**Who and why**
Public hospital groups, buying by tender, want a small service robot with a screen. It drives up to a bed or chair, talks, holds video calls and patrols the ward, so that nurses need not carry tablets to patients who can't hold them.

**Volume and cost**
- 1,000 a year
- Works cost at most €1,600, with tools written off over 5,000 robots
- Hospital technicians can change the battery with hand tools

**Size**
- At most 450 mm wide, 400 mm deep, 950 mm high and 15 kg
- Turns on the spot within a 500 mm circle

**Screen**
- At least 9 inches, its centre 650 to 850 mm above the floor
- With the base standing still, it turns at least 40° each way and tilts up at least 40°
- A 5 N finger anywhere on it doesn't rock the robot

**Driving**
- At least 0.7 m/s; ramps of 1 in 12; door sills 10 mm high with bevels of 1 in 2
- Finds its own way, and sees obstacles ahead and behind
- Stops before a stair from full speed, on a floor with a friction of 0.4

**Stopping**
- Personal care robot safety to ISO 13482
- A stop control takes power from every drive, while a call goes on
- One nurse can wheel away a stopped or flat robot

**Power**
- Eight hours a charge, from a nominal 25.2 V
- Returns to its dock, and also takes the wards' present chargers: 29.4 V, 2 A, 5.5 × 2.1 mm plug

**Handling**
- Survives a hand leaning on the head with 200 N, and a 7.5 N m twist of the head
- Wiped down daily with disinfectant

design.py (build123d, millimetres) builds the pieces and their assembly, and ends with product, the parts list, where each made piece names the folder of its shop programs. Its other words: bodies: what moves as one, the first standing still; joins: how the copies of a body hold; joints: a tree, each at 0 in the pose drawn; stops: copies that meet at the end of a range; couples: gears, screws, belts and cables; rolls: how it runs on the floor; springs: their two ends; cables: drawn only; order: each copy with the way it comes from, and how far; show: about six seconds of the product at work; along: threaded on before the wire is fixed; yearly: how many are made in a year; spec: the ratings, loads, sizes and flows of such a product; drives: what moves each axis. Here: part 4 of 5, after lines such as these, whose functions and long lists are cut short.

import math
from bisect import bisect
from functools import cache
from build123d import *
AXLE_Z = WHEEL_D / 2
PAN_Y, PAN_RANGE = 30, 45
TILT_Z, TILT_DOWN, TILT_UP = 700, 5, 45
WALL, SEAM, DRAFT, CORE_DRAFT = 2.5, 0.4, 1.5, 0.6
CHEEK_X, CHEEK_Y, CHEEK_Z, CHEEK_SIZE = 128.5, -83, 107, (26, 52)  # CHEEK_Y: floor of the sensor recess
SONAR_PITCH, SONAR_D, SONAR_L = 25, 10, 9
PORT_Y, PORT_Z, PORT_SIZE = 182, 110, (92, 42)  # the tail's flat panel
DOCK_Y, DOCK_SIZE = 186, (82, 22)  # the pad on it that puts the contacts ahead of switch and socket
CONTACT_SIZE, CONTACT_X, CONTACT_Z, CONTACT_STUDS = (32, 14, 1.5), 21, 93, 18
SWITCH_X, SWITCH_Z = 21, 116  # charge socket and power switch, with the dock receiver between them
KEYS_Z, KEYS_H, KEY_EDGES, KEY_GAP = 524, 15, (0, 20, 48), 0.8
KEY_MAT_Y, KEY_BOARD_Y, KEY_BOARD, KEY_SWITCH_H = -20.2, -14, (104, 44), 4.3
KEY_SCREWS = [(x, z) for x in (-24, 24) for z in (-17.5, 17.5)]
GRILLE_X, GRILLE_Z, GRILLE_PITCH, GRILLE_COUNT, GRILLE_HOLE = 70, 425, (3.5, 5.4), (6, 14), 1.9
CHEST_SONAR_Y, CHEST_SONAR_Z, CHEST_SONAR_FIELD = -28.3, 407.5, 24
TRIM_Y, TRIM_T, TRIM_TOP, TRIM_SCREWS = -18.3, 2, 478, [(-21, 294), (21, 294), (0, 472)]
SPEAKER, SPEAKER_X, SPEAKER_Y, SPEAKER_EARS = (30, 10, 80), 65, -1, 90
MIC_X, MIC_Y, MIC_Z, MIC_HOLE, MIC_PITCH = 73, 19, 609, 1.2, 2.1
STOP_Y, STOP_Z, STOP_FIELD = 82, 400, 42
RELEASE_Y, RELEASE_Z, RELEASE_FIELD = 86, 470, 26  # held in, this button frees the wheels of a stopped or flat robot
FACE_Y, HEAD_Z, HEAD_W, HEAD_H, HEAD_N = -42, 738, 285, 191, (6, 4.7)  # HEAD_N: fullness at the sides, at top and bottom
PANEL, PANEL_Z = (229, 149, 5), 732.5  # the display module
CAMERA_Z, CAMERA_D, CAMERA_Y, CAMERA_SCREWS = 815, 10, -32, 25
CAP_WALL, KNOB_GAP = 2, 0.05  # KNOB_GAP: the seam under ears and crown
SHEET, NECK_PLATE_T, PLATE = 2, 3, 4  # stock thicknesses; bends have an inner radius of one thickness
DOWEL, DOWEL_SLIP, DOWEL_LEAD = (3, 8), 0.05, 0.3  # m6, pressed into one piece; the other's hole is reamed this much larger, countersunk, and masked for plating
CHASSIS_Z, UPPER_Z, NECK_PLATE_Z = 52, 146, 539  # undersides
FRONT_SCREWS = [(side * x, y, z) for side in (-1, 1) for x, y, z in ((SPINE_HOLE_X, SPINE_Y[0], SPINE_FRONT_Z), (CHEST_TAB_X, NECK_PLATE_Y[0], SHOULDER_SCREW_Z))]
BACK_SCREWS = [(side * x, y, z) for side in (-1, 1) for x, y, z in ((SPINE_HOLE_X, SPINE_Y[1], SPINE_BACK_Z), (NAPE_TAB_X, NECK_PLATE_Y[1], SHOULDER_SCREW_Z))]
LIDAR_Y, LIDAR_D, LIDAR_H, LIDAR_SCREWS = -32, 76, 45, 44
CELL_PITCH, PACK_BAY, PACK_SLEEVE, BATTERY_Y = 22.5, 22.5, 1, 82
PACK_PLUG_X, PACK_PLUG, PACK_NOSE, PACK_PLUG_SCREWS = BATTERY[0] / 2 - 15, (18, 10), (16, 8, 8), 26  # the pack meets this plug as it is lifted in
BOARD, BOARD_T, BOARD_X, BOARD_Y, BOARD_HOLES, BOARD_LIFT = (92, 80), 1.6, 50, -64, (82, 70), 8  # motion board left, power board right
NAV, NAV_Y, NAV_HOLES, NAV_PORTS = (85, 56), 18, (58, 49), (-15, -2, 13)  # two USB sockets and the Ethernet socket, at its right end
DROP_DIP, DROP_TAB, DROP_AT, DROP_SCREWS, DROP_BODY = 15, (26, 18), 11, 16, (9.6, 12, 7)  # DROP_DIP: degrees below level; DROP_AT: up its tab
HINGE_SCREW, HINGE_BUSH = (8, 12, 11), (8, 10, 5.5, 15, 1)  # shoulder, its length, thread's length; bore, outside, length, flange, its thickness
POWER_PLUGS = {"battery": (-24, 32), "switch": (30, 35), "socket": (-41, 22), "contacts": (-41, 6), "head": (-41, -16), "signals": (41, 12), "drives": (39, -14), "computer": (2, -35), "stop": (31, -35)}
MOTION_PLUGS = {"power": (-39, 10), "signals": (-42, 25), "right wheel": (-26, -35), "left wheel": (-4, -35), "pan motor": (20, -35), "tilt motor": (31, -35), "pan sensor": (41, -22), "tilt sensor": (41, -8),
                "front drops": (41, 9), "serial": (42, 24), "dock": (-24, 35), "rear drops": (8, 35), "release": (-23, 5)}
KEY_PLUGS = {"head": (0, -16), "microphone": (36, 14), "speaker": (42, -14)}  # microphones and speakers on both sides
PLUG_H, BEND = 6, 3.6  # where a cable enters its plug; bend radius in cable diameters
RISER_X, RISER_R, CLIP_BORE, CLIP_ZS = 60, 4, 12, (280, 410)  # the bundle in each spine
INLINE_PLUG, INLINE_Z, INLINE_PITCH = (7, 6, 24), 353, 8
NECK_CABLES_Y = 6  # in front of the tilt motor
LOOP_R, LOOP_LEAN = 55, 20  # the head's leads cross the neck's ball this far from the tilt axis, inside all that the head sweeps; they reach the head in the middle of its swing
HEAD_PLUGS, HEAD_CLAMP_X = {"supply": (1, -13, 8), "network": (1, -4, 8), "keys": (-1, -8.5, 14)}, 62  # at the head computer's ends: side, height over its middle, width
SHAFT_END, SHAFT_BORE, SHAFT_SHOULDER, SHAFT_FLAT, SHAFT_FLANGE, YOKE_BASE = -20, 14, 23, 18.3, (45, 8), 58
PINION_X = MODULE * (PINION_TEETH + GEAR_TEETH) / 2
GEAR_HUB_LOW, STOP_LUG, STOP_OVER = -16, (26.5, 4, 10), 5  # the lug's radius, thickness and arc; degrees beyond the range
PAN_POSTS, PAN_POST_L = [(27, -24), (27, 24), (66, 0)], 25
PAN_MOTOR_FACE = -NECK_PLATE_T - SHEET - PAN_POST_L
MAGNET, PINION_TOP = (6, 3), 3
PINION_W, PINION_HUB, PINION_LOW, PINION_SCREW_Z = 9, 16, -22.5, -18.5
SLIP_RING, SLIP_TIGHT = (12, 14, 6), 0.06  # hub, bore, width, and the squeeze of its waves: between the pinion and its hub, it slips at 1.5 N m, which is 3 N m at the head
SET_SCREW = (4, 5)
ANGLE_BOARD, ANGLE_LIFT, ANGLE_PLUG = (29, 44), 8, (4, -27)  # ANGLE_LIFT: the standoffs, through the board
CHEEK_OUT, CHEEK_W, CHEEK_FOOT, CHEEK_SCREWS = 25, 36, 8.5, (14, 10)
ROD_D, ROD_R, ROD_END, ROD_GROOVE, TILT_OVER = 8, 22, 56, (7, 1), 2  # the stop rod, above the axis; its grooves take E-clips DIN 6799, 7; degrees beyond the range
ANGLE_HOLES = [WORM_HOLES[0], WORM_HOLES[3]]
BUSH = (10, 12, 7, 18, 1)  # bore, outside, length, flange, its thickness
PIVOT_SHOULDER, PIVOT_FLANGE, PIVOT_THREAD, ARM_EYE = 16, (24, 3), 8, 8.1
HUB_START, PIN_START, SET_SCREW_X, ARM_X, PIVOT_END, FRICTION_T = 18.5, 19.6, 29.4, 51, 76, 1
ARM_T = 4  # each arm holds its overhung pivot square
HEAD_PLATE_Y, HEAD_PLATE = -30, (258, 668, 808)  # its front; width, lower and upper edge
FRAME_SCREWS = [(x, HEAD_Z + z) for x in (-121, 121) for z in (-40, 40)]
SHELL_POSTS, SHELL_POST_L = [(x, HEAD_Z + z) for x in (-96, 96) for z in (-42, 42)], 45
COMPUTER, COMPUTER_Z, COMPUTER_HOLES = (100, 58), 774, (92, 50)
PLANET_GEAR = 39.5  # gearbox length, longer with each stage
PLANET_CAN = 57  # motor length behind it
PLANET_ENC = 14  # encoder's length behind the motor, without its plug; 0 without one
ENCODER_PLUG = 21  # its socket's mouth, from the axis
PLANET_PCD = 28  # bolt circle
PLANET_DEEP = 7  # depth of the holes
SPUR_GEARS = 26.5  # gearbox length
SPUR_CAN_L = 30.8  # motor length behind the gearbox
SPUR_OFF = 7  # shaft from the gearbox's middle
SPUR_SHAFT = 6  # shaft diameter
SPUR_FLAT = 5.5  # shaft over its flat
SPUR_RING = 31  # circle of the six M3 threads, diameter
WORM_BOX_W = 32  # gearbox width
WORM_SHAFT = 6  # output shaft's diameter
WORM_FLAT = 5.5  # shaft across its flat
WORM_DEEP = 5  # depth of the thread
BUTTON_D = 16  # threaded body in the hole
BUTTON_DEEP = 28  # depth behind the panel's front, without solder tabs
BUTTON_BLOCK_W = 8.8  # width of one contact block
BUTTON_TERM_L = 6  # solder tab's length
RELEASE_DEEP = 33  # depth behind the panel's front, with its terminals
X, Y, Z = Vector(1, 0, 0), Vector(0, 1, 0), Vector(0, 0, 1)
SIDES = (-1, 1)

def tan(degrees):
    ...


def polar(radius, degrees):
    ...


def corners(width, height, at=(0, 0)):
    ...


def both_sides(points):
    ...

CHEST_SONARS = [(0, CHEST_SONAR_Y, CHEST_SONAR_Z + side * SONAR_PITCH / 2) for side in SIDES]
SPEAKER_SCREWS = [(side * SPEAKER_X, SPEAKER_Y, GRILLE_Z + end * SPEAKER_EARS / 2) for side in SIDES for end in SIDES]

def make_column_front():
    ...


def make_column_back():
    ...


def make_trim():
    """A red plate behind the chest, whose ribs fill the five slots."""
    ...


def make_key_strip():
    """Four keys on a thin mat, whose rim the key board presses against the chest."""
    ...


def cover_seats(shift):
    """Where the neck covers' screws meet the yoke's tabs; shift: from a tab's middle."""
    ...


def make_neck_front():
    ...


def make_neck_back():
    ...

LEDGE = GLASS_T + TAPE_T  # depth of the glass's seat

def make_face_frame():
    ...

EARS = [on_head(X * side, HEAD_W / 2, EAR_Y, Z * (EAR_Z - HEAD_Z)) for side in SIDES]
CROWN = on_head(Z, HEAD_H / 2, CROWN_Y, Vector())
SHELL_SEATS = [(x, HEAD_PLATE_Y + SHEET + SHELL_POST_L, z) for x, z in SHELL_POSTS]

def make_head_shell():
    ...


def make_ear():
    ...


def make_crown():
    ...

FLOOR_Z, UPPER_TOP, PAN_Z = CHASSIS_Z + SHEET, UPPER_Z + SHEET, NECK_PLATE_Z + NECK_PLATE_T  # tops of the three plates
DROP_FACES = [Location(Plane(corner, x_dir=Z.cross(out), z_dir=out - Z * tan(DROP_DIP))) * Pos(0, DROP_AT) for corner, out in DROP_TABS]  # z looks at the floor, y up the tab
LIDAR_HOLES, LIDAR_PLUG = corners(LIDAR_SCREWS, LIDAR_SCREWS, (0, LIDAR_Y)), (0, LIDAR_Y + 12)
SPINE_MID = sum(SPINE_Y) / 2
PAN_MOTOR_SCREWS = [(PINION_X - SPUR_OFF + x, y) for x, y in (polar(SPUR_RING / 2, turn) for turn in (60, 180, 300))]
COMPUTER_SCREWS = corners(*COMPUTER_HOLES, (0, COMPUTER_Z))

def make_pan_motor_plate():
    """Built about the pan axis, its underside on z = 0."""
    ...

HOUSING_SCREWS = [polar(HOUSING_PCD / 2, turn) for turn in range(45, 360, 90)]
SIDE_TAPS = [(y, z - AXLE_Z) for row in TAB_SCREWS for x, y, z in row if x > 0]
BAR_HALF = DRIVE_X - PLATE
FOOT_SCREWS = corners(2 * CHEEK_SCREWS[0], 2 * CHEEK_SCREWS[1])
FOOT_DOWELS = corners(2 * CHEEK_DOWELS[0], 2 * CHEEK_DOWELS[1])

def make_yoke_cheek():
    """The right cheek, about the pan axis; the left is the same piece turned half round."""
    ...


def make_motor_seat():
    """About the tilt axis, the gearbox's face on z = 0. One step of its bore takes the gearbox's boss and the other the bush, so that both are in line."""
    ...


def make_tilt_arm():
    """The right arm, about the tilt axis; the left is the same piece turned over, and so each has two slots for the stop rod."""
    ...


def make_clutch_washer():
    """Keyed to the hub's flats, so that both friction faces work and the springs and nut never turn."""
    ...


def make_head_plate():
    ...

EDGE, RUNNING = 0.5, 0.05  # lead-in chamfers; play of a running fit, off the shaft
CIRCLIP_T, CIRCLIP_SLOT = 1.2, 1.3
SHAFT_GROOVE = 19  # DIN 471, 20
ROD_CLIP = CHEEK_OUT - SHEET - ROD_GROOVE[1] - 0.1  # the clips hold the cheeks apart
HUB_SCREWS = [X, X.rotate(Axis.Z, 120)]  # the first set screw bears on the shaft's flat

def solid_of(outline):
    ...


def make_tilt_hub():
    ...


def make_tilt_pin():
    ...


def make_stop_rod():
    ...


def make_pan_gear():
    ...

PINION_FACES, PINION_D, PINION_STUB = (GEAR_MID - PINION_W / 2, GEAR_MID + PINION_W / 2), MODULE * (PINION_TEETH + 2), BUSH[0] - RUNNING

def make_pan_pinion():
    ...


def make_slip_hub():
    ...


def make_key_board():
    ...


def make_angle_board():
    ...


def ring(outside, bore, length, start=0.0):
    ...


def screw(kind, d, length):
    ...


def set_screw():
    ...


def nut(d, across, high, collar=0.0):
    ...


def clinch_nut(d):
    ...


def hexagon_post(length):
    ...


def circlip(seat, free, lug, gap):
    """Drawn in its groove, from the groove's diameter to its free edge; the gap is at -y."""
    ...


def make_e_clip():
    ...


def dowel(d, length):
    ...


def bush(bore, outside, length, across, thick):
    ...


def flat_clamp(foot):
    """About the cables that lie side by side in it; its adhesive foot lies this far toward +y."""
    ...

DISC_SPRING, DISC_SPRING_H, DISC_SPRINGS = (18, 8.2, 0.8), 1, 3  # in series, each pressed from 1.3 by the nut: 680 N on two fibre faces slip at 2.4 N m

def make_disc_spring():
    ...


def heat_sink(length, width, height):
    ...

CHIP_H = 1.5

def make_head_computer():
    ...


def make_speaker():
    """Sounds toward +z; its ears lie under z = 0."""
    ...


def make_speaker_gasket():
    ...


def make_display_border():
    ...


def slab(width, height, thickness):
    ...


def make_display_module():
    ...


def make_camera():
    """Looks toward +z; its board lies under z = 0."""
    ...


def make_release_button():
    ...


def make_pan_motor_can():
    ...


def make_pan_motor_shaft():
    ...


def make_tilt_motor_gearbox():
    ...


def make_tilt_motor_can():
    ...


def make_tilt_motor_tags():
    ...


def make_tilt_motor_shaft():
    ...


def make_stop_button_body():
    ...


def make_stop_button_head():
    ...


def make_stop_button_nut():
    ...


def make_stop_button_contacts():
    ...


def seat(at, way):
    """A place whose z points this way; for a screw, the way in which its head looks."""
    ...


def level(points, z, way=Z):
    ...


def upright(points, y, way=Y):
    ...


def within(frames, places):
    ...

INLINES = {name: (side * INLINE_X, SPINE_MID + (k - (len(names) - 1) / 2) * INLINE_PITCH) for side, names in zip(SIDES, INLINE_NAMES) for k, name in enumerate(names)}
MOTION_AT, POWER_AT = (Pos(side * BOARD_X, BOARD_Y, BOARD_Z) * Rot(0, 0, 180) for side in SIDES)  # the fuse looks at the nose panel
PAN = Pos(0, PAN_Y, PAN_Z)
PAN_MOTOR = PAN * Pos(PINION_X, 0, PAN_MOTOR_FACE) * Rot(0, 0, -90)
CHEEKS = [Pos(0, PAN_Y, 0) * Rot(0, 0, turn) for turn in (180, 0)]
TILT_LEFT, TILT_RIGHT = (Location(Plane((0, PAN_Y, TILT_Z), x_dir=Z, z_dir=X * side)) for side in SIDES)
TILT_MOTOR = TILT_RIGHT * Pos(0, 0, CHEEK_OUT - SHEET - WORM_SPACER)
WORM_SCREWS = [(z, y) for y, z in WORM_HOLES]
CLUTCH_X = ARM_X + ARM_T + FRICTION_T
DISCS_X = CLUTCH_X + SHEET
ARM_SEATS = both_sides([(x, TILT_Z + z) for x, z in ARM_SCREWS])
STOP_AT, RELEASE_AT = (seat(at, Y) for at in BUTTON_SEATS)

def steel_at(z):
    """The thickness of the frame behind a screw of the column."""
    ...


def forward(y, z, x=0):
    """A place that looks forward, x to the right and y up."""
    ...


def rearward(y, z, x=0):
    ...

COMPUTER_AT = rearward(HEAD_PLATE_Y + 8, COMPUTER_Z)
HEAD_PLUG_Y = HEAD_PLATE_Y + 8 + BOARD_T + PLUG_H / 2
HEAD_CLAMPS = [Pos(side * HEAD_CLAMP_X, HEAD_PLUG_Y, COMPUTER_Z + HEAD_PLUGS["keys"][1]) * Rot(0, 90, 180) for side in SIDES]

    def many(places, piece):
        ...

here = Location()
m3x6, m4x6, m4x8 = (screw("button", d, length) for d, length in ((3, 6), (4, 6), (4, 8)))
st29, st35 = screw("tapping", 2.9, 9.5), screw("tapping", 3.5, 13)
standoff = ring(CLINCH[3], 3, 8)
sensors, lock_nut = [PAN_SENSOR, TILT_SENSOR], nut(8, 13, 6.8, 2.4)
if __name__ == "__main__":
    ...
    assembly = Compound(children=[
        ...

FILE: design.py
        PAN * make_pan_gear(),  # Pan gear-1
        PAN * Pos(0, 0, GEAR_HUB_LOW - CIRCLIP_T) * Rot(0, 0, 90) * circlip(SHAFT_GROOVE, 24, 23.4, 3.6),  # Pan circlip-1
        PAN * Pos(0, 0, PAN_MOTOR_FACE) * make_pan_motor_plate(),  # Pan motor plate-1
        PAN_MOTOR * make_pan_motor_can(),  # Pan motor-1
        PAN_MOTOR * make_pan_motor_shaft(),  # Pan motor shaft-1
        *many(within([PAN], level(PAN_MOTOR_SCREWS, PAN_MOTOR_FACE + SHEET)), ring(7, 3.2, 0.5)),  # Pan motor washer
        *many(within([PAN], level(PAN_MOTOR_SCREWS, PAN_MOTOR_FACE + SHEET + 0.5)), screw("button", 3, 5)),  # Pan motor screw
        PAN * Pos(PINION_X, 0, 0) * make_pan_pinion(),  # Pan pinion-1
        PAN * Pos(PINION_X, 0, PINION_FACES[0] + EDGE) * ring(SLIP_RING[1] + SLIP_TIGHT, SLIP_RING[0] - SLIP_TIGHT, SLIP_RING[2]),  # Tolerance ring-1
        PAN * Pos(PINION_X, 0, 0) * make_slip_hub(),  # Slip hub-1
        PAN * seat((PINION_X + SPUR_FLAT - SPUR_SHAFT / 2 + SET_SCREW[1], 0, PINION_SCREW_Z), X) * set_screw(),  # Pinion set screw-1
        *many(within([PAN], level(PAN_POSTS, PAN_MOTOR_FACE + SHEET)), hexagon_post(PAN_POST_L)),  # Pan post
        *many(within([PAN], level(PAN_POSTS, PAN_MOTOR_FACE, -Z) + level(PAN_POSTS, 0)), screw("button", 3, 8)),  # Pan post screw
        *many([PAN * Pos(PINION_X, 0, PINION_TOP - MAGNET[1]), TILT_LEFT * Pos(0, 0, PIN_START)], solid_of([(MAGNET[0], 0), MAGNET])),  # Angle magnet
        *many(sensors, make_angle_board()),  # Angle board
        *many(within(sensors, level(ANGLE_HOLES, 0)), standoff),  # Angle board standoff
        *many([sensor * place for sensor, steel in zip(sensors, (NECK_PLATE_T, SHEET)) for place in level(ANGLE_HOLES, ANGLE_LIFT + steel)], m3x6),  # Angle board screw
        # ---- tilt drive
        *many(CHEEKS, make_yoke_cheek()),  # Yoke cheek
        *many(within([PAN], level(FOOT_SCREWS, YOKE_BASE + SHEET)), screw("cap", 4, 10)),  # Cheek screw
        *many(within([PAN], level(FOOT_DOWELS, YOKE_BASE + SHEET + 1 - DOWEL[1])), dowel(*DOWEL)),  # Cheek dowel
        *many(within([TILT_LEFT, TILT_RIGHT], [Pos(0, 0, CHEEK_OUT)]), bush(*BUSH)),  # Tilt bush
        TILT_RIGHT * Pos(ROD_R, 0, 0) * make_stop_rod(),  # Stop rod-1
        *many(within([TILT_LEFT, TILT_RIGHT], [Pos(ROD_R, 0, ROD_CLIP) * Rot(0, 0, 180)]), make_e_clip()),  # Stop rod clip
        TILT_MOTOR * make_tilt_motor_gearbox(),  # Tilt gearbox-1
        TILT_MOTOR * make_tilt_motor_can(),  # Tilt motor-1
        TILT_MOTOR * make_tilt_motor_tags(),  # Tilt motor tags-1
        TILT_MOTOR * make_tilt_motor_shaft(),  # Tilt motor shaft-1
        TILT_MOTOR * make_motor_seat(),  # Motor seat-1
        *many(within([TILT_RIGHT], level(WORM_SCREWS, CHEEK_OUT)), screw("button", 3, 12)),  # Tilt motor screw
        TILT_RIGHT * make_tilt_hub(),  # Tilt hub-1
        *many([TILT_RIGHT * seat(way * (tip + SET_SCREW[1]) + Z * SET_SCREW_X, way) for way, tip in zip(HUB_SCREWS, (WORM_FLAT - WORM_SHAFT / 2, WORM_SHAFT / 2))], set_screw()),  # Tilt set screw
        Pos(0, NECK_CABLES_Y, TILT_Z - 10) * flat_clamp(PAN_Y - WORM_BOX_W / 2 - NECK_CABLES_Y),  # Neck cable clip-1
        TILT_LEFT * make_tilt_pin(),  # Tilt pin-1
        *many([Pos(0, PAN_Y, TILT_Z) * Rot(0, turn, 0) for turn in (180, 0)], make_tilt_arm()),  # Tilt arm
        *many(within([TILT_RIGHT], [Pos(0, 0, ARM_X - FRICTION_T), Pos(0, 0, ARM_X + ARM_T)]), ring(PIVOT_FLANGE[0], 8.2, FRICTION_T)),  # Friction washer
        TILT_LEFT * Pos(0, 0, ARM_X + ARM_T) * ring(24, 8.4, 2),  # Pivot washer-1
        TILT_RIGHT * Pos(0, 0, CLUTCH_X) * make_clutch_washer(),  # Clutch washer-1
        *many([TILT_RIGHT * Pos(0, 0, DISCS_X + (k + k % 2) * DISC_SPRING_H) * Rot(180 * (k % 2), 0, 0) for k in range(DISC_SPRINGS)], make_disc_spring()),  # Clutch spring
        *many([TILT_LEFT * Pos(0, 0, ARM_X + ARM_T + 2), TILT_RIGHT * Pos(0, 0, DISCS_X + DISC_SPRINGS * DISC_SPRING_H)], lock_nut),  # Pivot nut
        here * make_neck_front(),  # Neck front-1
        here * make_neck_back(),  # Neck back-1
        *many([seat(at, Y) for at in cover_seats(SHEET / 2 + WALL)], st35),  # Neck screw
        # ---- head
        here * make_head_plate(),  # Head plate-1
        *many(upright(ARM_SEATS, HEAD_PLATE_Y, -Y), clinch_nut(4)),  # Head plate nut
        *many(upright(ARM_SEATS, HEAD_PLATE_Y + SHEET + ARM_T), m4x8),  # Tilt arm screw
        *many(upright(COMPUTER_SCREWS, HEAD_PLATE_Y), standoff),  # Computer standoff
        COMPUTER_AT * make_head_computer(),  # Head computer-1
        COMPUTER_AT * Pos(0, 0, BOARD_T + CHIP_H) * heat_sink(50, 38, 12),  # Head heat sink-1
        *many(within([COMPUTER_AT], level(corners(*COMPUTER_HOLES), BOARD_T)), m3x6),  # Computer screw
        *many(HEAD_CLAMPS, flat_clamp(HEAD_PLUG_Y - HEAD_PLATE_Y - SHEET)),  # Head cable clip
        *many(upright(SHELL_POSTS, HEAD_PLATE_Y + SHEET), hexagon_post(SHELL_POST_L)),  # Shell post
        *many(upright(SHELL_POSTS, HEAD_PLATE_Y, -Y), screw("button", 3, 8)),  # Shell post screw
        here * make_face_frame(),  # Face frame-1
        *many(upright(FRAME_SCREWS, HEAD_PLATE_Y + SHEET), st29),  # Face frame screw
        here * make_display_border(),  # Display border-1
        forward(FACE_Y + LEDGE, CAMERA_Z) * solid_of([(CAMERA_D, 0), (CAMERA_D, LEDGE)]),  # Camera window-1
        forward(FACE_Y + LEDGE, PANEL_Z) * make_display_module(),  # Display module-1
        forward(CAMERA_Y, CAMERA_Z) * make_camera(),  # Camera-1
        *many(upright(both_sides([(CAMERA_SCREWS / 2, CAMERA_Z)]), CAMERA_Y + 1), screw("tapping", 2.2, 6.5)),  # Camera screw
        *many([rearward(FACE_Y + LEDGE + WALL, HEAD_Z, side * (PANEL[0] / 2 + 15)) for side in SIDES], slab(10, 40, 0.4)),  # Antenna
        here * make_head_shell(),  # Head shell-1
        *many([seat(Vector(at) + Y * WALL, Y) for at in SHELL_SEATS], screw("button", 3, 8)),  # Head shell screw
        *many([Location(plane.offset(KNOB_GAP)) for plane in EARS], make_ear()),  # Ear
        Location(CROWN.offset(KNOB_GAP)) * make_crown(),  # Crown-1
        *many([seat(plane.origin - plane.z_dir * WALL, -plane.z_dir) for plane in (*EARS, CROWN)], st29),  # Ear screw
        # ---- covers of the column
        here * make_column_front(),  # Column front-1
        *many([seat((x, y + steel_at(z), z), Y) for x, y, z in FRONT_SCREWS], st35),  # Column front screw
        here * make_trim(),  # Trim-1
        *many(upright(TRIM_SCREWS, TRIM_Y + TRIM_T), st29),  # Trim screw
        here * make_key_strip(),  # Key strip-1
        forward(KEY_BOARD_Y + BOARD_T, KEYS_Z) * make_key_board(),  # Key board-1
        *many(upright([(x, KEYS_Z + z) for x, z in KEY_SCREWS], KEY_BOARD_Y + BOARD_T), st29),  # Key board screw
        *many([forward(SPEAKER_Y, GRILLE_Z, side * SPEAKER_X) for side in SIDES], make_speaker()),  # Speaker
        *many([forward(SPEAKER_Y, GRILLE_Z, side * SPEAKER_X) for side in SIDES], make_speaker_gasket()),  # Speaker gasket
        *many([seat((x, y + 2, z), Y) for x, y, z in SPEAKER_SCREWS], st29),  # Speaker screw
        *many([rearward(MIC_Y, MIC_Z, side * MIC_X) for side in SIDES], solid_of([(6.3, 0), (6.3, 2.7)])),  # Microphone
        here * make_column_back(),  # Column back-1
        *many([seat((x, y + WALL, z), Y) for x, y, z in BACK_SCREWS], m4x8),  # Column back screw
        STOP_AT * make_stop_button_body(),  # Stop button body-1
        STOP_AT * make_stop_button_head(),  # Stop button head-1
        STOP_AT * make_stop_button_nut(),  # Stop button nut-1
        STOP_AT * make_stop_button_contacts(),  # Stop button contacts-1
        RELEASE_AT * make_release_button(),  # Release button-1
        forward(RELEASE_Y - WALL, RELEASE_Z) * nut(BUTTON_D, 18, 3),  # Release button nut-1
    ])


# ================================================================ product
def each(name, *numbers):
    """Copies of a piece: each("Pin", 4) is the first four, each("Pin", 3, 4) the third to the fourth."""
    first, last = numbers if len(numbers) == 2 else (1, numbers[0])
    return [f"{name}-{k}" for k in range(first, last + 1)]


def one(*names, k=1):
    return [f"{name}-{k}" for name in names]


def made(material, finish, *names, **more):
    return {name: {"folder": name.lower().replace(" ", "_"), "material": material, "finish": finish, **more} for name in names}


def standard(size, *names):
    return {name: {"bought": size} for name in names}


def unit(sold_as, material, finish, grams, **more):
    return {"bought": sold_as, "material": material, "finish": finish, "grams": grams, **more}


PITCH = {3: 0.5, 4: 0.7, 5: 0.8, 6: 1, 8: 1.25}


def tapped(d, points, start, end, male=False, pitch=None):
    return [{"male": male, "d": d, "pitch": pitch or PITCH[d], "from": [x, y, start], "to": [x, y, end]} for x, y in points]


def put(copies, way, travel=30):
    return {"put": [copies] if isinstance(copies, str) else copies, "from": list(way), "travel": travel}


def group(name, first, *steps):
    return {"group": name, "steps": [{"put": [first] if isinstance(first, str) else first}, *steps]}


def joined(copies, to, how):
    return [[copy, to, how] for copy in copies]


def hinge(name, on, at, axis, **more):
    return {"name": name, "type": "hinge", "on": on, "moves": name, "at": list(at), "axis": list(axis), **more}


AXIS = [(0, 0)]
WHITE, BLACK, ZINC = "#f4f4f6 plastic", "#101012 plastic", "zinc steel"
WHEEL_MOTOR = "wheel motor 24 V with a 36 mm planetary gearbox, 110 rpm, 1.5 N m, and an encoder with its socket at the side"
PAN_MOTOR_NAME = "gear motor 37 mm, 24 V, 20 rpm, 0.9 N m, with leads and plug"
TILT_MOTOR_NAME = "worm gear motor 24 V 6 rpm, 1.5 N m, 46 x 32, shaft 6 mm, with leads and plug"
CASTOR_NAME = "swivel castor 40 x 13 polyurethane, top plate 48 x 38, 52 high, 20 kg"
LIDAR_NAME = "360 degree laser scanner with its own motor, 76 x 45, 12 m, 5 V 2 W"
DISPLAY_NAME = "10.1 inch touch display 1280 x 800 with bonded cover glass, 5 V 3.5 W"
STOP_NAME = "latching mushroom stop switch, 16 mm, with fixing ring, one break contact 24 V 3 A, with leads and plug"
NAV_NAME = "navigation computer 85 x 56 with inertial sensor and heat sink, 5 V 4 W"
COMPUTER_NAME = "Android computer 100 x 58 with Wi-Fi, 4G, 2 x 3 W amplifier and heat sink, 12 V 5 W"
RELEASE_NAME = "momentary push button 16 mm with panel nut, two break contacts 24 V 3 A, with leads"
SWITCH_NAME = "latching push button 12 mm with panel nut, 36 V 2 A"
PACK_PLUG_NAME = "floating blind-mate battery plug, two blades, 15 A, with lead"
SIDE_NAMES = ("left", "right")


def drive_steps(k):
    out, side = X * SIDES[k - 1], SIDE_NAMES[k - 1]
    bearing = [one("Wheel bearing inner", "Wheel bearing outer", k=n) for n in (2 * k - 1, 2 * k)]
    return [group(f"{side} axle", f"Axle-{k}", put(bearing[0], -out), put(bearing[1], out)),
            group(f"{side} drive", f"Drive plate-{k}", put(one("Wheel gearbox", "Wheel motor", "Wheel motor shaft", k=k), -out), put(each("Wheel motor screw", 4 * k - 3, 4 * k), out),
                  put(f"Coupling-{k}", out), put(f"Bearing housing-{k}", out), put(each("Housing screw", 4 * k - 3, 4 * k), out, 60), put(f"@{side} axle", out, 50), put(f"Housing circlip-{k}", out))]


def hinge_steps(k):
    out, side = X * SIDES[k - 1], SIDE_NAMES[k - 1]
    return [group(f"{side} side", f"Side plate-{k}", put(f"Hinge bush-{k}", out)), put(f"@{side} side", Z, 100), put(each("Side plate screw", 4 * k - 3, 4 * k), out), put(f"Hinge screw-{k}", out)]


def drop_steps(k):
    looks = Plane(DROP_FACES[k - 1]).z_dir
    return [put(each("Drop sensor nut", 2 * k - 1, 2 * k), -looks, 10), put(f"Drop sensor-{k}", looks), put(each("Drop sensor screw", 2 * k - 1, 2 * k), looks)]


def sonar_steps(first):
    return [put(each("Sensor sleeve", first, first + 1), -Y), put(each("Transducer", first, first + 1), -Y)]


def flank_steps(k):
    side = SIDE_NAMES[k - 1]
    return [group(f"{side} bezel", f"{side.title()} bezel-1", *sonar_steps(2 * k - 1)),
            group(f"{side} flank", f"{side.title()} flank-1", put(each("Flank insert", 2 * k - 1, 2 * k), -Z, 100), put(f"@{side} bezel", -Y, 50)),
            put(f"@{side} flank", X * SIDES[k - 1], 130), put(each("Flank screw", 2 * k - 1, 2 * k), -Z, 110)]


def wheel_steps(k):
    out, side = X * SIDES[k - 1], SIDE_NAMES[k - 1]
    return [group(f"{side} wheel", f"Wheel hub-{k}", {"put": [f"Tyre-{k}"], "in_place": "poured"}), put(f"@{side} wheel", out, 50), *(put(copy, out) for copy in one("Wheel washer", "Wheel screw", "Hub cap", k=k))]


ORDER = [
    {"put": ["Chassis-1"]}, put(each("Cross rib", 2), Z), put(each("Chassis nut", 16), Z),
    *(step for k in range(1, 7) for step in drop_steps(k)),
    put(each("Buffer", 2), Z), *drive_steps(1), *drive_steps(2),
    group("cradle", "Cross bar-1", put(each("Bar dowel", 2), -X), put(each("Bar dowel", 3, 4), X), put("@left drive", -X), put("@right drive", X)),
    put("@cradle", Z, 60), *hinge_steps(1), *hinge_steps(2), put(each("Cradle spring", 2), Z),
    group("boards", "Board shelf-1", put(each("Shelf nut", 4), Z, 10), put(each("Board standoff", 8), -Z, 10), put(one("Power board", "Motion board"), Z), put(each("Board screw", 8), Z)),
    put("@boards", Z, 60), put(each("Shelf screw", 4), -Z),
    *(group(f"{side} spine", f"{side.title()} spine-1", put(each("Spine nut", 2 * k - 1, 2 * k), X * -SIDES[k - 1]), put(f"Column nut-{2 * k - 1}", -Y, 10)) for k, side in enumerate(SIDE_NAMES, 1)),
    group("tunnel", "Tunnel liner-1", put("Tunnel roof-1", Z)),
    group("upper frame", "Upper plate-1", put("@left spine", Z), put("@right spine", Z), put("Gusset-1", -X), put("Gusset-2", X), put(each("Cross rib", 3, 4), -Z),
          put(each("Upper standoff", 6) + each("Spring guide", 2), Z), put(each("Grommet", 2), -Z), put(each("Buffer", 3, 4), -Z),
          put(["Battery plug-1", *each("Battery plug blade", 2)], -Z), put(each("Battery plug screw", 2), Z),
          put("@tunnel", Z, 400), put(each("Liner screw", 4), -Z), {"put": one("Lidar base", "Lidar turret"), "path": [[0, 0, 14], [0, -140, 0]]}, put(each("Lidar screw", 4), -Z),
          put(one("Navigation computer", "Navigation heat sink"), -Z), put("Sonar module-1", -Z), put(each("Module screw", 6), -Z),
          put(each("Cable clip", 2) + each("Inline plug", 4), X), put(each("Cable clip", 3, 4) + each("Inline plug", 5, 8), -X)),
    put("@upper frame", Z, 60), put(each("Side plate screw", 9, 10), -X), put(each("Side plate screw", 11, 12), X),
    *flank_steps(1), *flank_steps(2),
    *(group(f"bracket {k}", f"Panel bracket-{k}", put(f"Bracket nut-{k}", Z)) for k in range(1, 5)),
    group("nose", "Nose panel-1", put("@bracket 1", Y), put("@bracket 2", Y), put(each("Nose screw", 4), Y)),
    *(group(f"contact {k}", f"Charge contact-{k}", put(each("Contact stud", 2 * k - 1, 2 * k), Y)) for k in (1, 2)),
    group("tail", "Tail panel-1", put("@contact 1", Y), put("@contact 2", Y), put(each("Contact nut", 4), -Y), put(one("Charge socket", "Power switch", "Dock receiver"), Y), put(one("Charge socket nut", "Power switch nut"), -Y),
          put("@bracket 3", -Y), put("@bracket 4", -Y), put(each("Tail screw", 4), -Y)),
    put("@nose", -Y, 50), put("@tail", Y, 50), put(each("Bracket screw", 4), -Z),
    group("pinion", "Pan pinion-1", put("Angle magnet-1", Z), put("Tolerance ring-1", -Z), put("Slip hub-1", -Z)),
    group("pan sensor", "Angle board-1", put(each("Angle board standoff", 2), Z)), group("tilt sensor", "Angle board-2", put(each("Angle board standoff", 3, 4), X)),
    group("pan motor", "Pan motor plate-1", put(one("Pan motor", "Pan motor shaft"), -Z), put(each("Pan motor washer", 3), Z), put(each("Pan motor screw", 3), Z),
          put("@pinion", Z), put("Pinion set screw-1", X), put(each("Pan post", 3), Z), put(each("Pan post screw", 3), -Z, 80)),
    group("pan unit", "Neck plate-1", put([*each("Block nut", 3), *each("Pan stop pin", 2), "Pinion bush-1"], -Z), put(["Column nut-2", "Column nut-4"], -Y), put("@pan sensor", Z), put(each("Angle board screw", 2), -Z), put("Pan block-1", Z),
          put(one("Pan bearing inner", "Pan bearing outer"), Z), put("Pan spacer-1", Z), put("Pan inner spacer-1", Z), put(one("Pan bearing inner", "Pan bearing outer", k=2), Z),
          put(each("Block washer", 3), Z), put(each("Block screw", 3), Z, 40), put("Pan shaft-1", Z, 60),
          put(each("Cheek dowel", 4), Z), put("Pan gear-1", -Z), put("Pan circlip-1", -Z), put("@pan motor", -Z, 40), put(each("Pan post screw", 4, 6), Z)),
    put("@pan unit", Z, 110), put(each("Neck plate screw", 2), -X), put(each("Neck plate screw", 3, 4), X),
    group("right cheek", "Yoke cheek-2", put("Tilt bush-2", X)), put("@right cheek", Z), put("Yoke cheek-1", Z), put(each("Cheek screw", 4), Z), put("Motor seat-1", -X, 10),
    {"put": one("Tilt gearbox", "Tilt motor", "Tilt motor tags", "Tilt motor shaft"), "path": [[-14.5, 0, 0], [0, -60, 0]]}, put(each("Tilt motor screw", 4), X),
    put("Tilt bush-1", -X), put("@tilt sensor", -Y, 60), put(each("Angle board screw", 3, 4), -X),
    put("Tilt hub-1", X), *(put(f"Tilt set screw-{k}", Z * way.X - Y * way.Y) for k, way in enumerate(HUB_SCREWS, 1)), put("Neck cable clip-1", -Y),
    group("tilt pin", "Tilt pin-1", put("Angle magnet-2", X)), put("@tilt pin", -X), put("Stop rod-1", X, 110), put(each("Stop rod clip", 2), Z),
    put("Neck front-1", -Y, 60), put("Neck back-1", Y, 60), put(each("Neck screw", 4), Y, 40),
    *(put(copy, X) for copy in ("Friction washer-1", "Tilt arm-2", "Friction washer-2", "Clutch washer-1", *each("Clutch spring", DISC_SPRINGS), "Pivot nut-2")), *(put(copy, -X) for copy in one("Tilt arm", "Pivot washer", "Pivot nut")),
    group("head plate", "Head plate-1", put(each("Head plate nut", 4) + each("Computer standoff", 4), -Y), put(each("Shell post", 4), Y), put(each("Shell post screw", 4), -Y),
          put(one("Head computer", "Head heat sink"), Y), put(each("Computer screw", 4), Y), put(each("Head cable clip", 2), Y)),
    group("face", "Face frame-1", put(one("Display border", "Camera window", "Display module"), -Y), put(["Camera-1", *each("Antenna", 2)], Y), put(each("Camera screw", 2), Y),
          put("@head plate", Y), put(each("Face frame screw", 4), Y)),
    put("@face", -Y, 70), put(each("Tilt arm screw", 4), Y, 80),
    group("head shell", "Head shell-1", *(step for copy, k, plane in zip(("Ear-1", "Ear-2", "Crown-1"), (1, 2, 3), (*EARS, CROWN)) for step in (put(copy, plane.z_dir), put(f"Ear screw-{k}", -plane.z_dir, 15)))),

    put("@head shell", Y, 110), put(each("Head shell screw", 4), Y, 45),
    *(group(f"speaker {k}", f"Speaker-{k}", put(f"Speaker gasket-{k}", -Y)) for k in (1, 2)),
    group("chest", "Column front-1", put("Trim-1", Y), put(each("Trim screw", 3), Y), *sonar_steps(5), put("Key strip-1", Y), put("Key board-1", Y), put(each("Key board screw", 4), Y),
          put("@speaker 1", Y), put("@speaker 2", Y), put(each("Microphone", 2), Y), put(each("Speaker screw", 4), Y)),
    put("@chest", -Y, 80), put(each("Column front screw", 4), Y, 90),
    group("back", "Column back-1", put(one("Stop button body", "Stop button head"), Y), put("Stop button nut-1", -Y), put("Stop button contacts-1", -Y), put("Release button-1", Y, 40), put("Release button nut-1", -Y, 40)),
    put("@back", Y, 90), put(each("Column back screw", 4), Y, 50),
    *wheel_steps(1), *wheel_steps(2),
    group("strap", "Battery strap-1", put("Battery pad-1", -Z, 90)),
    group("battery", "Battery tray-1", put(each("Tray nut", 2), -Z), put("Battery-1", Z), put("@strap", Z, 90), put(each("Strap screw", 2), Z, 90)), put("@battery", -Z, 100), put(each("Tray screw", 4), -Z),
    *(put(one("Castor plate", "Castor fork", "Castor wheel", k=k), -Z) for k in (1, 2)), put(each("Castor screw", 8), -Z, 60),
    put("Belly cover-1", -Z, 60), put(each("Belly screw", 4), -Z),
]


def cable(d, finish, *way):
    """Straight runs with round bends. way: its ends and corners, (x, y, z) on the frame or (body, x, y, z)."""
    bodies, at = [p[0] if len(p) == 4 else "frame" for p in way], [Vector(*p[-3:]) for p in way]
    runs = [(b - a).normalized() for a, b in zip(at, at[1:])]
    through = [(bodies[0], at[0], runs[0])]
    for body, corner, a, b in zip(bodies[1:], at[1:], runs, runs[1:]):
        reach = BEND * d * tan(a.get_angle(b) / 2)
        crest = corner + (b - a).normalized() * (math.hypot(BEND * d, reach) - BEND * d)
        through += [(body, corner - a * reach, a), (body, crest, (a + b).normalized()), (body, corner + b * reach, b)]
    through.append((bodies[-1], at[-1], runs[-1]))
    return {"d": d, "finish": finish, "through": [[body, [round(v, 2) for v in p], [round(v, 3) for v in run]] for body, p, run in through]}


def down_to(board, plug, z, across):
    """From this height down into a plug of the power or the motion board; across: from the plug's middle."""
    at = (board * Pos(*plug, BOARD_T + PLUG_H)).position + Vector(across)
    return [(at.X, at.Y, height) for height in (z, at.Z)]


def power(name, z, across=(0, 0)):
    return down_to(POWER_AT, POWER_PLUGS[name], z, across)


def motion(name, z, across=(0, 0)):
    return down_to(MOTION_AT, MOTION_PLUGS[name], z, across)


def below(name, across=(0, 0), end=-1):
    """Straight down out of an inline plug."""
    x, y = INLINES[name]
    return [(x + across[0], y + across[1], INLINE_Z + end * (INLINE_PLUG[2] / 2 + out)) for out in (0, 9)]


def above(name, across=(0, 0)):
    """Straight down into it."""
    return below(name, across, 1)[::-1]


def from_drop(k):
    """Out of the top of a drop sensor, and past its tab."""
    return [tuple((DROP_FACES[k] * Pos(0, DROP_BODY[1] / 2 + out, DROP_BODY[2] / 2)).position) for out in (0, 14)]


def riser(side, turn, *heights):
    """A cable's place in the bundle of a spine, at these heights; turn counts from the web."""
    x, y = polar(RISER_R, turn)
    return [(side * (RISER_X + x), SPINE_MID + y, z) for z in heights]


def bore(turn, low, high):
    """Its place in the hollow pan shaft: from a height on the neck's side down to one on the column's."""
    x, y = polar(RISER_R, turn)
    return [("pan", x, PAN_Y + y, high), (x, PAN_Y + y, low)]


def from_head(name, x, lane):
    """Through a clamp beside the head computer, in a free loop back over the neck's ball, and down in front of the tilt motor."""
    side, up, _ = HEAD_PLUGS[name]
    (back, rise), turn_x, z = polar(LOOP_R, 90 + LOOP_LEAN), side * (HEAD_CLAMP_X + 24 + lane), COMPUTER_Z + up
    return [("tilt", side * COMPUTER[0] / 2, HEAD_PLUG_Y, z), ("tilt", turn_x, HEAD_PLUG_Y, z), ("tilt", turn_x, PAN_Y + back + lane, TILT_Z + rise),
            *(("pan", x, y, TILT_Z + height) for y, height in ((PAN_Y - 3 + lane, LOOP_R), (PAN_Y - 3 + lane, 33.5), (NECK_CABLES_Y, 16), (NECK_CABLES_Y, -60)))]


RED_WIRE, BLACK_WIRE, GREY_CABLE, BLACK_CABLE, FLAT_CABLE = "red plastic", "black plastic", "grey plastic", "black rubber", "#c8892c plastic"
SONAR_PLUG_Z, NAV_PLUG_Z, NAV_HEADER, KEY_BACK = 132.4, 134, (NAV_Y + 24, 132.4), KEY_BOARD_Y + BOARD_T
CHEEK_PINS, CHEST_PINS, STOP_TAGS = CHEEK_Y + SONAR_L + 1, CHEST_SONAR_Y + SONAR_L + 1, STOP_Y - BUTTON_DEEP - BUTTON_TERM_L
ENCODER_X, PAN_TAGS, PACK_LEAD_Z = BAR_HALF - PLANET_GEAR - PLANET_CAN - PLANET_ENC / 2, PAN_Z + PAN_MOTOR_FACE - SPUR_GEARS - SPUR_CAN_L - 6, UPPER_Z - 9.5
LANE_Z, LANE_X = 110.5, 97  # the leads from the tail pass beside the pack, and over the motors at full bump

# Rails
#   pack       battery, 25.2 V (21 to 29.4), 10 Ah, behind its protection board, which reads its thermistor, and the power board's 10 A fuse. It is
#              charged at 29.4 V 2 A from the socket or the dock contacts, each behind a diode that leaves it dead when not in use.
#              The power switch gates all that follows. A plated screw hole of the power board ties the ground to the chassis.
#   24 V drive pack, through both contacts of the stop relay and a soft start: 5.8 A peak, for all four motors; a suppressor diode takes what they give back
#   12 V       step-down converter on the power board, 3 A: head computer with display and speakers, 1.2 A
#   5 V        step-down converter on the power board, 3 A: navigation computer with lidar and sonar module, 1.3 A
#   24 V logic pack, ahead of the stop relay, 0.12 A: the motion board makes 5 V for drop sensors and dock receiver, and 3.3 V for controller, encoders and angle boards
# Drivers and inputs
#   wheel motors   a DRV8871 each, limited to 2.5 A, shorted to brake; motor and encoder share a six-core cable of 0.34 mm2
#   pan, tilt      a DRV8870 each, limited to 0.4 A, with a shunt that the controller reads; two wires of 0.34 mm2 each; the worm holds the head without power
#   angle boards, six drop sensors, dock receiver: inputs of the motion board's controller, three cores each
#   charging       the controller reads the charge current and both inlets over the signal lead, and doesn't drive with the cord in
#   transducers    sonar module, a screened lead each; sonar module, lidar and motion board report to the navigation computer
#   stop button    in the coils' lead of stop relay and brake relay: pressed or cut, it takes the supply off all four motors and shorts both wheel motors,
#                  and the head stays on. They are shorted too when the robot is off or flat. There is no holding brake
#   release button a break contact in series with each wheel's brake resistor: held in, it lets a stopped, off or flat robot roll freely; four cores of 0.34 mm2
#   head computer  12 V from the power board, Ethernet from the navigation computer; it feeds display, camera and antennas,
#                  and reaches keys, microphones and speakers through the key board
CABLES = [
    # ---- supply
    cable(5, BLACK_CABLE, (PACK_PLUG_X + PACK_PLUG[0] / 2, BATTERY_Y, PACK_LEAD_Z), (112, BATTERY_Y, PACK_LEAD_Z), (100, 42, 117), (74, 16, 116), *power("battery", 116)),
    cable(4, BLACK_CABLE, *power("drives", 111)[::-1], *motion("power", 111)),
    cable(2.5, GREY_CABLE, *power("signals", 110)[::-1], *motion("signals", 110)),
    cable(3, BLACK_CABLE, (-SWITCH_X, PORT_Y - 13, SWITCH_Z), (-SWITCH_X, 140, SWITCH_Z - 2), (LANE_X + 5, 110, LANE_Z - 4), (LANE_X + 5, 30, LANE_Z), (LANE_X + 5, -72, LANE_Z), *power("socket", LANE_Z)),
    *(cable(2, colour, (end * (CONTACT_X - CONTACT_STUDS / 2), DOCK_Y + CONTACT_SIZE[2] - 10, CONTACT_Z), (end * (CONTACT_X - CONTACT_STUDS / 2), 152 + 6 * end, CONTACT_Z), (LANE_X + 1 + end, 110 + 2 * end, 99), (LANE_X + 1 + end, 30, LANE_Z),
            (LANE_X + 1 + end, -58 - 3 * end, LANE_Z), *power("contacts", LANE_Z, (0, -3.5 * end))) for colour, end in ((RED_WIRE, -1), (BLACK_WIRE, 1))),
    cable(2.5, GREY_CABLE, (SWITCH_X, PORT_Y - 17, SWITCH_Z), (SWITCH_X, 150, SWITCH_Z), (LANE_X, 112, SWITCH_Z), (LANE_X, 54, SWITCH_Z - 2), (66, 18, LANE_Z), (62, -45, LANE_Z), *power("switch", LANE_Z)),
    cable(3, BLACK_CABLE, (12, *NAV_HEADER), (12, NAV_HEADER[0], 118), *power("computer", 118)),
    # ---- stop and release buttons
    *(cable(1.6, RED_WIRE, (6.7 * end, STOP_TAGS, STOP_Z - BUTTON_BLOCK_W / 2), (6.7 * end, 40 + end, STOP_Z - BUTTON_BLOCK_W / 2), (50, 41 + 1.5 * end, 382), *above("back", (-2, 1.5 * end))) for end in SIDES),
    cable(2.5, GREY_CABLE, (0, RELEASE_Y - RELEASE_DEEP + 3, RELEASE_Z - BUTTON_D / 2 + 1), (0, RELEASE_Y - RELEASE_DEEP + 3, 428), (50, 43, 412), *above("back", (1.5, 0))),
    cable(2.5, RED_WIRE, *below("back", (-1.5, 0)), *riser(1, 95, 298, 113), *power("stop", 113)),
    cable(2.5, GREY_CABLE, *below("back", (1.5, 0)), *riser(1, 50, 298, 113), (30, -38, 116), *motion("release", 116)),
    # ---- wheels
    *(cable(4, GREY_CABLE, *(("cradle", side * ENCODER_X, 0, z) for z in (AXLE_Z + ENCODER_PLUG, 118)), *motion(f"{name} wheel", 118)) for side, name in zip(SIDES, SIDE_NAMES)),
    # ---- neck; every lead parts at an inline plug
    *(cable(1.6, colour, (PINION_X - SPUR_OFF, PAN_Y + 11 * end, PAN_TAGS), (PINION_X - SPUR_OFF, PAN_Y + 11 * end, 442), (12, 16 + 1.5 * end, 442), *riser(-1, turn, 430 - 2 * end, 396), *above("pan motor", (1.5 * end, 0)))
      for colour, end, turn in ((RED_WIRE, -1, 280), (BLACK_WIRE, 1, 245))),
    cable(2.5, BLACK_CABLE, *below("pan motor"), *riser(-1, 270, 298, 118), *motion("pan motor", 118)),
    *(cable(1.6, colour, ("pan", 4.5, PAN_Y + 8 * end, 629.5), ("pan", 4.5, PAN_Y + 8 * end, 626), ("pan", 4.5, PAN_Y + 3 + 2 * end, 620), *bore(lane, 470 + 3 * end, 608), *riser(-1, turn, 448 + 3 * end, 396), *above("tilt motor", (0, 1.5 * end)))
      for colour, end, lane, turn in ((RED_WIRE, -1, 65, 320), (BLACK_WIRE, 1, 105, 350))),
    cable(2.5, BLACK_CABLE, *below("tilt motor"), *riser(-1, 330, 298, 118), *motion("tilt motor", 118)),
    cable(2.5, GREY_CABLE, ("pan", -18, PAN_Y - ANGLE_PLUG[0], TILT_Z + ANGLE_PLUG[1] - 2), ("pan", -18, PAN_Y - ANGLE_PLUG[0], 635), *bore(165, 490, 612), *riser(-1, 90, 465, 396), *above("tilt sensor")),
    cable(2.5, GREY_CABLE, *below("tilt sensor"), *riser(-1, 90, 298, 114), (-75, -34, 114), *motion("tilt sensor", 114)),
    cable(2.5, GREY_CABLE, (PINION_X + ANGLE_PLUG[0], PAN_Y - ANGLE_PLUG[1] + 2, PAN_Z + 5), (PINION_X + ANGLE_PLUG[0], 71, PAN_Z + 5), (PINION_X + ANGLE_PLUG[0], 71, 500), (-45, 45, 495), *riser(-1, 35, 484, 396), *above("pan sensor")),
    cable(2.5, GREY_CABLE, *below("pan sensor"), *riser(-1, 30, 298, 114), *motion("pan sensor", 114)),
    # ---- head
    cable(3.5, BLACK_CABLE, *from_head("supply", 5.5, -2.5), *bore(0, 436, 614), *riser(1, 260, 428, 394), *above("supply")),
    cable(3.5, BLACK_CABLE, *below("supply"), *riser(1, 250, 298, 119), (64, -36, 121), *power("head", 121)),
    cable(3.5, GREY_CABLE, *from_head("network", 0, 2.5), *bore(300, 428, 614), *riser(1, 100, 428, 394), *above("network")),
    cable(3.5, GREY_CABLE, *below("network"), *riser(1, 165, 298, 131), (NAV[0] / 2, NAV_Y + NAV_PORTS[2], 131)),
    cable(4, BLACK_CABLE, *from_head("keys", -5.5, -2.5), *bore(228, KEYS_Z + KEY_PLUGS["head"][1], 614), (0, KEY_BACK + PLUG_H, KEYS_Z + KEY_PLUGS["head"][1])),
    cable(0.3, FLAT_CABLE, *(("tilt", 0, HEAD_PLATE_Y + y, z) for y, z in ((FACE_Y + LEDGE + PANEL[2] - HEAD_PLATE_Y, 732), (5, 732), (5, 741), (12.5, 741), (12.5, 746.5)))),
    cable(0.3, FLAT_CABLE, *(("tilt", 0, y, z) for y, z in ((CAMERA_Y + 1, CAMERA_Z), (HEAD_PLATE_Y + 10.6, CAMERA_Z), (HEAD_PLATE_Y + 10.6, COMPUTER_Z + 28)))),
    *(cable(1.1, BLACK_WIRE, ("tilt", side * 132, FACE_Y + LEDGE + WALL + 0.4, 755), *(("tilt", side * x, HEAD_PLATE_Y + 11, z) for x, z in ((132, 755), (104, COMPUTER_Z + 13), (45, COMPUTER_Z + 13)))) for side in SIDES),
    # ---- chest
    *(cable(2, GREY_CABLE, *((side * x, y, z) for x, y, z in ((MIC_X, MIC_Y + 2.7, MIC_Z), (MIC_X, 33, MIC_Z), (MIC_X, 33, 586), (62, -2, 580), (36, KEY_BACK + 3, 572), (36, KEY_BACK + 3, KEYS_Z + 18)))) for side in SIDES),
    *(cable(2.5, GREY_CABLE, *((side * x, y, z) for x, y, z in ((54, 4, GRILLE_Z + SPEAKER[2] / 2), (54, 4, 476), (42, KEY_BACK + 3, 492), (42, KEY_BACK + 3, KEYS_Z - 18)))) for side in SIDES),
    # ---- sensors
    *(cable(2, BLACK_WIRE, (0, CHEST_PINS, z), (0, -6, z), (48, 17 + 1.5 * end, 380 + 2 * end), *above("chest", (0, 1.5 * end))) for (_, _, z), end in zip(CHEST_SONARS, SIDES)),
    *(cable(2, BLACK_WIRE, *below("chest", (0, 1.5 * end)), (70, 22 + 1.5 * end, 312), *riser(1, turn, 298, 124), *((88, 14.5 + 1.5 * end, z) for z in (124, SONAR_PLUG_Z))) for end, turn in zip(SIDES, (320, 355))),
    *(cable(2, BLACK_WIRE, (CHEEK_X, CHEEK_PINS, CHEEK_Z + end * SONAR_PITCH / 2), (CHEEK_X, -62, CHEEK_Z + end * SONAR_PITCH / 2), (101, -52, 117 + 2 * end), (88, -12 - 1.5 * end, 117 + 2 * end), (88, -12 - 1.5 * end, SONAR_PLUG_Z))
      for end in SIDES),
    *(cable(2, BLACK_WIRE, (-CHEEK_X, CHEEK_PINS, CHEEK_Z + end * SONAR_PITCH / 2), (-CHEEK_X, -62, CHEEK_Z + end * SONAR_PITCH / 2), (-101, -52, 120 + 2 * end), (-100 - 1.5 * end, 2 + 1.5 * end, 124),
            *((88, 2 + 1.5 * end, z) for z in (124, SONAR_PLUG_Z))) for end in SIDES),
    *(cable(2.5, colour, (108 + 1.5 * end, -12, SONAR_PLUG_Z), (108 + 1.5 * end, -12, 121 - 1.5 * end), (100 + end, 6, 123 + 1.5 * end), *((x, NAV_Y + NAV_PORTS[1], NAV_PLUG_Z + 1.5 * end) for x in (62, NAV[0] / 2)))
      for colour, end in ((GREY_CABLE, -1), (BLACK_CABLE, 1))),  # serial line, supply
    cable(2.5, GREY_CABLE, (*LIDAR_PLUG, UPPER_TOP), (*LIDAR_PLUG, NAV_PLUG_Z), (54, LIDAR_PLUG[1], NAV_PLUG_Z), *((x, NAV_Y + NAV_PORTS[0], NAV_PLUG_Z) for x in (54, NAV[0] / 2))),
    cable(2.5, GREY_CABLE, (-12, *NAV_HEADER), (-12, NAV_HEADER[0], 115), *motion("serial", 115)),
    cable(2.5, GREY_CABLE, (0, PORT_Y - 9, SWITCH_Z), (0, 163, SWITCH_Z), (-LANE_X, 114, 130), (-LANE_X, 52, SWITCH_Z - 2), (-52, 10, LANE_Z), (-53, -45, LANE_Z), *motion("dock", LANE_Z)),
    *(cable(2, GREY_CABLE, *from_drop(k), (-97 - 2 * k, -106 - 3 * k, 90 + 2 * k), (-109 - 2.5 * k, -75.5 + 2.5 * k, 106), *motion("front drops", 106, (0, 2.5 * k - 2.5))) for k in range(3)),
    *(cable(2, GREY_CABLE, *from_drop(3 + k), (-LANE_X - 2.5 * k, 114 + 2 * k, 96), (-LANE_X - 2.5 * k, 46 - k, LANE_Z), (-56 - 2.5 * k, 4 - k, LANE_Z), *motion("rear drops", LANE_Z, (2 - 2.5 * k, 0))) for k in range(3)),
]

product = {
    "name": "Care robot with a screen head",
    "yearly": 1000,
    "pieces": {
        **made("ABS", WHITE, "Left flank", "Right flank", "Left bezel", "Right bezel", "Nose panel", "Tail panel", "Column front", "Column back", "Neck front", "Neck back", "Head shell", "Ear", "Crown", "Hub cap"),
        **made("ABS", BLACK, "Tunnel liner", "Tunnel roof", "Belly cover"),
        **made("PC-ABS", WHITE, "Face frame"),
        **made("PC", "#a3153c plastic", "Trim"),
        **made("silicone", "#e2e3e7 plastic", "Key strip"),
        **made("silicone", "black rubber", "Sensor sleeve"),
        **made("PA6-GF30", "#26262a plastic", "Wheel hub", "Pan gear"),
        **made("TPU", "black rubber", "Tyre"),
        **made("brass C360", "brass", "Pan pinion"),
        **made("structural steel S355", ZINC, "Chassis", "Cross rib", "Upper plate", "Left spine", "Right spine", "Gusset", "Pan motor plate", "Battery tray", "Battery strap", "Panel bracket", "Yoke cheek", "Clutch washer"),
        **made("mild steel S235", ZINC, "Neck plate", "Tilt arm"),
        **made("mild steel S235", ZINC, "Drive plate", threads=tapped(4, HOUSING_SCREWS, 0, -PLATE)),
        **made("mild steel S235", ZINC, "Side plate", threads=tapped(4, SIDE_TAPS, 0, -PLATE)),
        **made("aluminium 5052-H32", "aluminium", "Head plate", "Board shelf"),
        **made("brass C260", "nickel", "Charge contact"),
        **made("aluminium 6061-T6", "aluminium", "Bearing housing", "Pan block", "Pan spacer", "Pan inner spacer", "Cross bar", "Motor seat"),
        **made("aluminium 6061-T6", "aluminium", "Pan shaft", threads=tapped(4, FOOT_SCREWS, YOKE_BASE, YOKE_BASE - SHAFT_FLANGE[1])),
        **made("steel C45", "blackened steel", "Axle", "Coupling", "Stop rod", "Slip hub"),
        **made("stainless steel 303", "stainless steel", "Tilt hub", "Tilt pin"),
        **made("spring steel", ZINC, "Cradle spring"),
        **made("FR4", "green", "Power board", "Motion board", "Key board", "Angle board"),
        **standard("CLINCH M4", "Chassis nut", "Shelf nut", "Bracket nut", "Tray nut", "Spine nut", "Column nut", "Block nut", "Head plate nut"),
        **standard("CLINCH M3", "Drop sensor nut"),
        **standard("STANDOFF M3x8", "Board standoff", "Upper standoff", "Computer standoff"),
        **standard("STANDOFF M6x8", "Spring guide"),
        **standard("ISO2338 3x8", "Bar dowel", "Cheek dowel"),
        **standard("ISO2338 5x8", "Pan stop pin"),
        **standard("FOOT 10x3", "Buffer"),
        **standard("STUD M3x10", "Contact stud"),
        **standard("INSERT M4x6", "Flank insert"),
        **standard("ISO7380 M3x5", "Pan motor screw"),  # the gearbox takes 3 mm of screw at most
        **standard("ISO7089 M3", "Pan motor washer"),
        **standard("ISO7380 M3x6", "Drop sensor screw", "Board screw", "Module screw", "Lidar screw", "Angle board screw", "Computer screw", "Battery plug screw"),
        **standard("ISO7380 M3x8", "Pan post screw", "Shell post screw", "Head shell screw"),
        **standard("ISO7380 M3x12", "Tilt motor screw"),
        **standard("ISO7380 M4x6", "Castor screw", "Shelf screw", "Bracket screw", "Strap screw", "Tray screw", "Side plate screw"),
        **standard("ISO7380 M4x8", "Neck plate screw", "Flank screw", "Belly screw", "Column back screw", "Tilt arm screw"),
        **standard("ISO7380 M5x10", "Wheel screw"),
        **standard("ISO4762 M3x10", "Wheel motor screw"),
        **standard("ISO4762 M4x10", "Housing screw", "Cheek screw"),
        **standard("ISO4762 M4x35", "Block screw"),
        **standard("ISO4026 M4x5", "Tilt set screw", "Pinion set screw"),
        **standard("TAPPING 2.2x6.5", "Camera screw"),
        **standard("TAPPING 2.9x9.5", "Liner screw", "Nose screw", "Tail screw", "Face frame screw", "Ear screw", "Trim screw", "Key board screw", "Speaker screw"),
        **standard("TAPPING 3.5x13", "Column front screw", "Neck screw"),
        **standard("ISO4032 M3", "Contact nut"),
        **standard("ISO4035 M8x1", "Charge socket nut"),
        **standard("ISO7040 M8", "Pivot nut"),
        **standard("DIN6799 7", "Stop rod clip"),
        **standard("BEARING 6000", "Wheel bearing inner", "Wheel bearing outer"),
        **standard("BEARING 6804", "Pan bearing inner", "Pan bearing outer"),
        **standard("JACK 5.5x2.1", "Charge socket"),
        "Angle magnet": unit("disc magnet 6 x 3, NdFeB, magnetised across its diameter", "neodymium", "nickel", 0.64),
        "Angle board standoff": unit("knurled broaching standoff for circuit boards, M3 x 8, hole 4.2", "steel", ZINC, 0.45, threads=tapped(3, AXIS, 0, 8)),
        "Pivot washer": unit("large washer ISO7093 M8, 24 x 2, zinc steel", "steel", ZINC, 6.2),
        "Wheel washer": unit("large washer ISO7093 M5, 15 x 1, zinc steel", "steel", ZINC, 1.2),
        "Block washer": unit("large washer ISO7093 M4, 12 x 1, zinc steel", "steel", ZINC, 0.8),
        "Friction washer": unit("friction washer 24 x 8.2 x 1, vulcanised fibre", "vulcanised fibre", "#7a3a2a plastic", 0.5),
        "Clutch spring": unit("disc spring 18 x 8.2 x 0.8, 1.3 high, 780 N", "spring steel 51CrV4", "blackened steel", 1.3, flexible=True),
        "Housing circlip": unit("bore circlip DIN 472 26 x 1.2, groove 27.2 x 1.3", "spring steel", "blackened steel", 1.6, flexible=True),
        "Pan circlip": unit("shaft circlip DIN 471 20 x 1.2, groove 19 x 1.3", "spring steel", "blackened steel", 1.3, flexible=True),
        **{name: unit("flanged plain bush 10 x 12 x 7, flange 18, plastic", "filled pa6 with solid lubricant", "dark grey plastic", 0.56) for name in ("Tilt bush", "Pinion bush")},
        "Hinge bush": unit("flanged plain bush 8 x 10 x 5.5, flange 15, plastic", "filled pa6 with solid lubricant", "dark grey plastic", 0.37),
        "Tolerance ring": unit("tolerance ring 12 x 14 x 6 for overload slip, 1.5 N m, stainless spring strip", "stainless steel 301", "stainless steel", 0.4),
        "Pan post": unit("hexagon standoff M3 x 25, female-female, 5.5 across flats, brass", "brass", "brass", 4.8, threads=tapped(3, AXIS, 0, 8) + tapped(3, AXIS, PAN_POST_L, PAN_POST_L - 8)),
        "Shell post": unit("hexagon standoff M3 x 45, female-female, 5.5 across flats, brass", "brass", "brass", 9.3, threads=tapped(3, AXIS, 0, 8) + tapped(3, AXIS, SHELL_POST_L, SHELL_POST_L - 8)),
        "Hinge screw": unit("shoulder screw 8 x 12, M6, ISO 7379, 12.9", "alloy steel 12.9", "blackened steel", 12, threads=tapped(6, AXIS, -2.6, -HINGE_SCREW[2], True)),
        "Castor plate": unit(CASTOR_NAME, "steel", "blackened steel", 38),
        "Castor fork": unit(CASTOR_NAME, "steel", "blackened steel", 34),
        "Castor wheel": unit(CASTOR_NAME, "polyurethane", "black rubber", 18),
        "Wheel gearbox": unit(WHEEL_MOTOR, "steel and zinc", "steel", 182, threads=tapped(3, [polar(PLANET_PCD / 2, turn) for turn in range(45, 360, 90)], 0, -PLANET_DEEP)),
        "Wheel motor": unit(WHEEL_MOTOR, "zinc steel", "grey zinc steel", 227),
        "Wheel motor shaft": unit(WHEEL_MOTOR, "steel C45", "steel", 11),
        "Pan motor": unit(PAN_MOTOR_NAME, "steel", ZINC, 165, threads=tapped(3, [(x, y - SPUR_OFF) for x, y in (polar(SPUR_RING / 2, turn) for turn in range(30, 360, 60))], 0, -3)),
        "Pan motor shaft": unit(PAN_MOTOR_NAME, "steel", "steel", 7),
        "Tilt gearbox": unit(TILT_MOTOR_NAME, "zinc alloy", "zinc alloy", 95, threads=tapped(3, WORM_SCREWS, 0, -WORM_DEEP)),
        "Tilt motor": unit(TILT_MOTOR_NAME, "nickel steel", "nickel", 52),
        "Tilt motor tags": unit(TILT_MOTOR_NAME, "brass", "brass", 0.2),
        "Tilt motor shaft": unit(TILT_MOTOR_NAME, "steel", "steel", 8.6),
        "Battery": unit("lithium-ion battery pack 7S2P 21700, 25.2 V 10 Ah, 182 x 47 x 76, with thermistor, protection board and a blade socket beside the cells", "lithium cells in a PVC sleeve", "#2456a6 plastic", 1150),
        "Battery plug": unit(PACK_PLUG_NAME, "pa6", "black plastic", 8, threads=tapped(3, both_sides([(PACK_PLUG_SCREWS / 2, 0)]), 0, -5)),
        "Battery plug blade": unit(PACK_PLUG_NAME, "brass", "nickel", 0.2),
        "Battery pad": unit("self-adhesive EPDM foam strip 120 x 20 x 3", "foam", "black rubber", 1),
        "Inline plug": unit("slim latching wire-to-wire plug and socket, 2 to 6 ways, 3 A, each pair keyed its own way, on an adhesive foot", "pa6", "black plastic", 2),
        "Lidar base": unit(LIDAR_NAME, "ABS", BLACK, 110, threads=tapped(3, [(x, y - LIDAR_Y) for x, y in LIDAR_HOLES], 0, 6)),
        "Lidar turret": unit(LIDAR_NAME, "PC", BLACK, 80),
        "Navigation computer": unit(NAV_NAME, "FR4", "green", 48),
        "Navigation heat sink": unit(NAV_NAME, "aluminium", "black anodised aluminium", 15),
        "Head computer": unit(COMPUTER_NAME, "FR4", "green", 65),
        "Head heat sink": unit(COMPUTER_NAME, "aluminium", "black anodised aluminium", 23),
        "Sonar module": unit("ultrasonic ranging module, three pairs, serial, 5 V 0.2 W", "FR4", "blue", 12),
        "Transducer": unit("ultrasonic transducer 40 kHz, closed can 10 x 9, with lead and plug", "aluminium", "#55565c paint", 1.2),
        "Drop sensor": unit("infrared triangulating drop sensor, 40 to 500 mm, analogue output in 20 ms, 5 V 0.13 W", "ABS", "black plastic", 2),
        "Dock receiver": unit("infrared dock receiver 38 kHz in a 10 mm housing, 5 V", "PC", "#30060c plastic", 1.5),
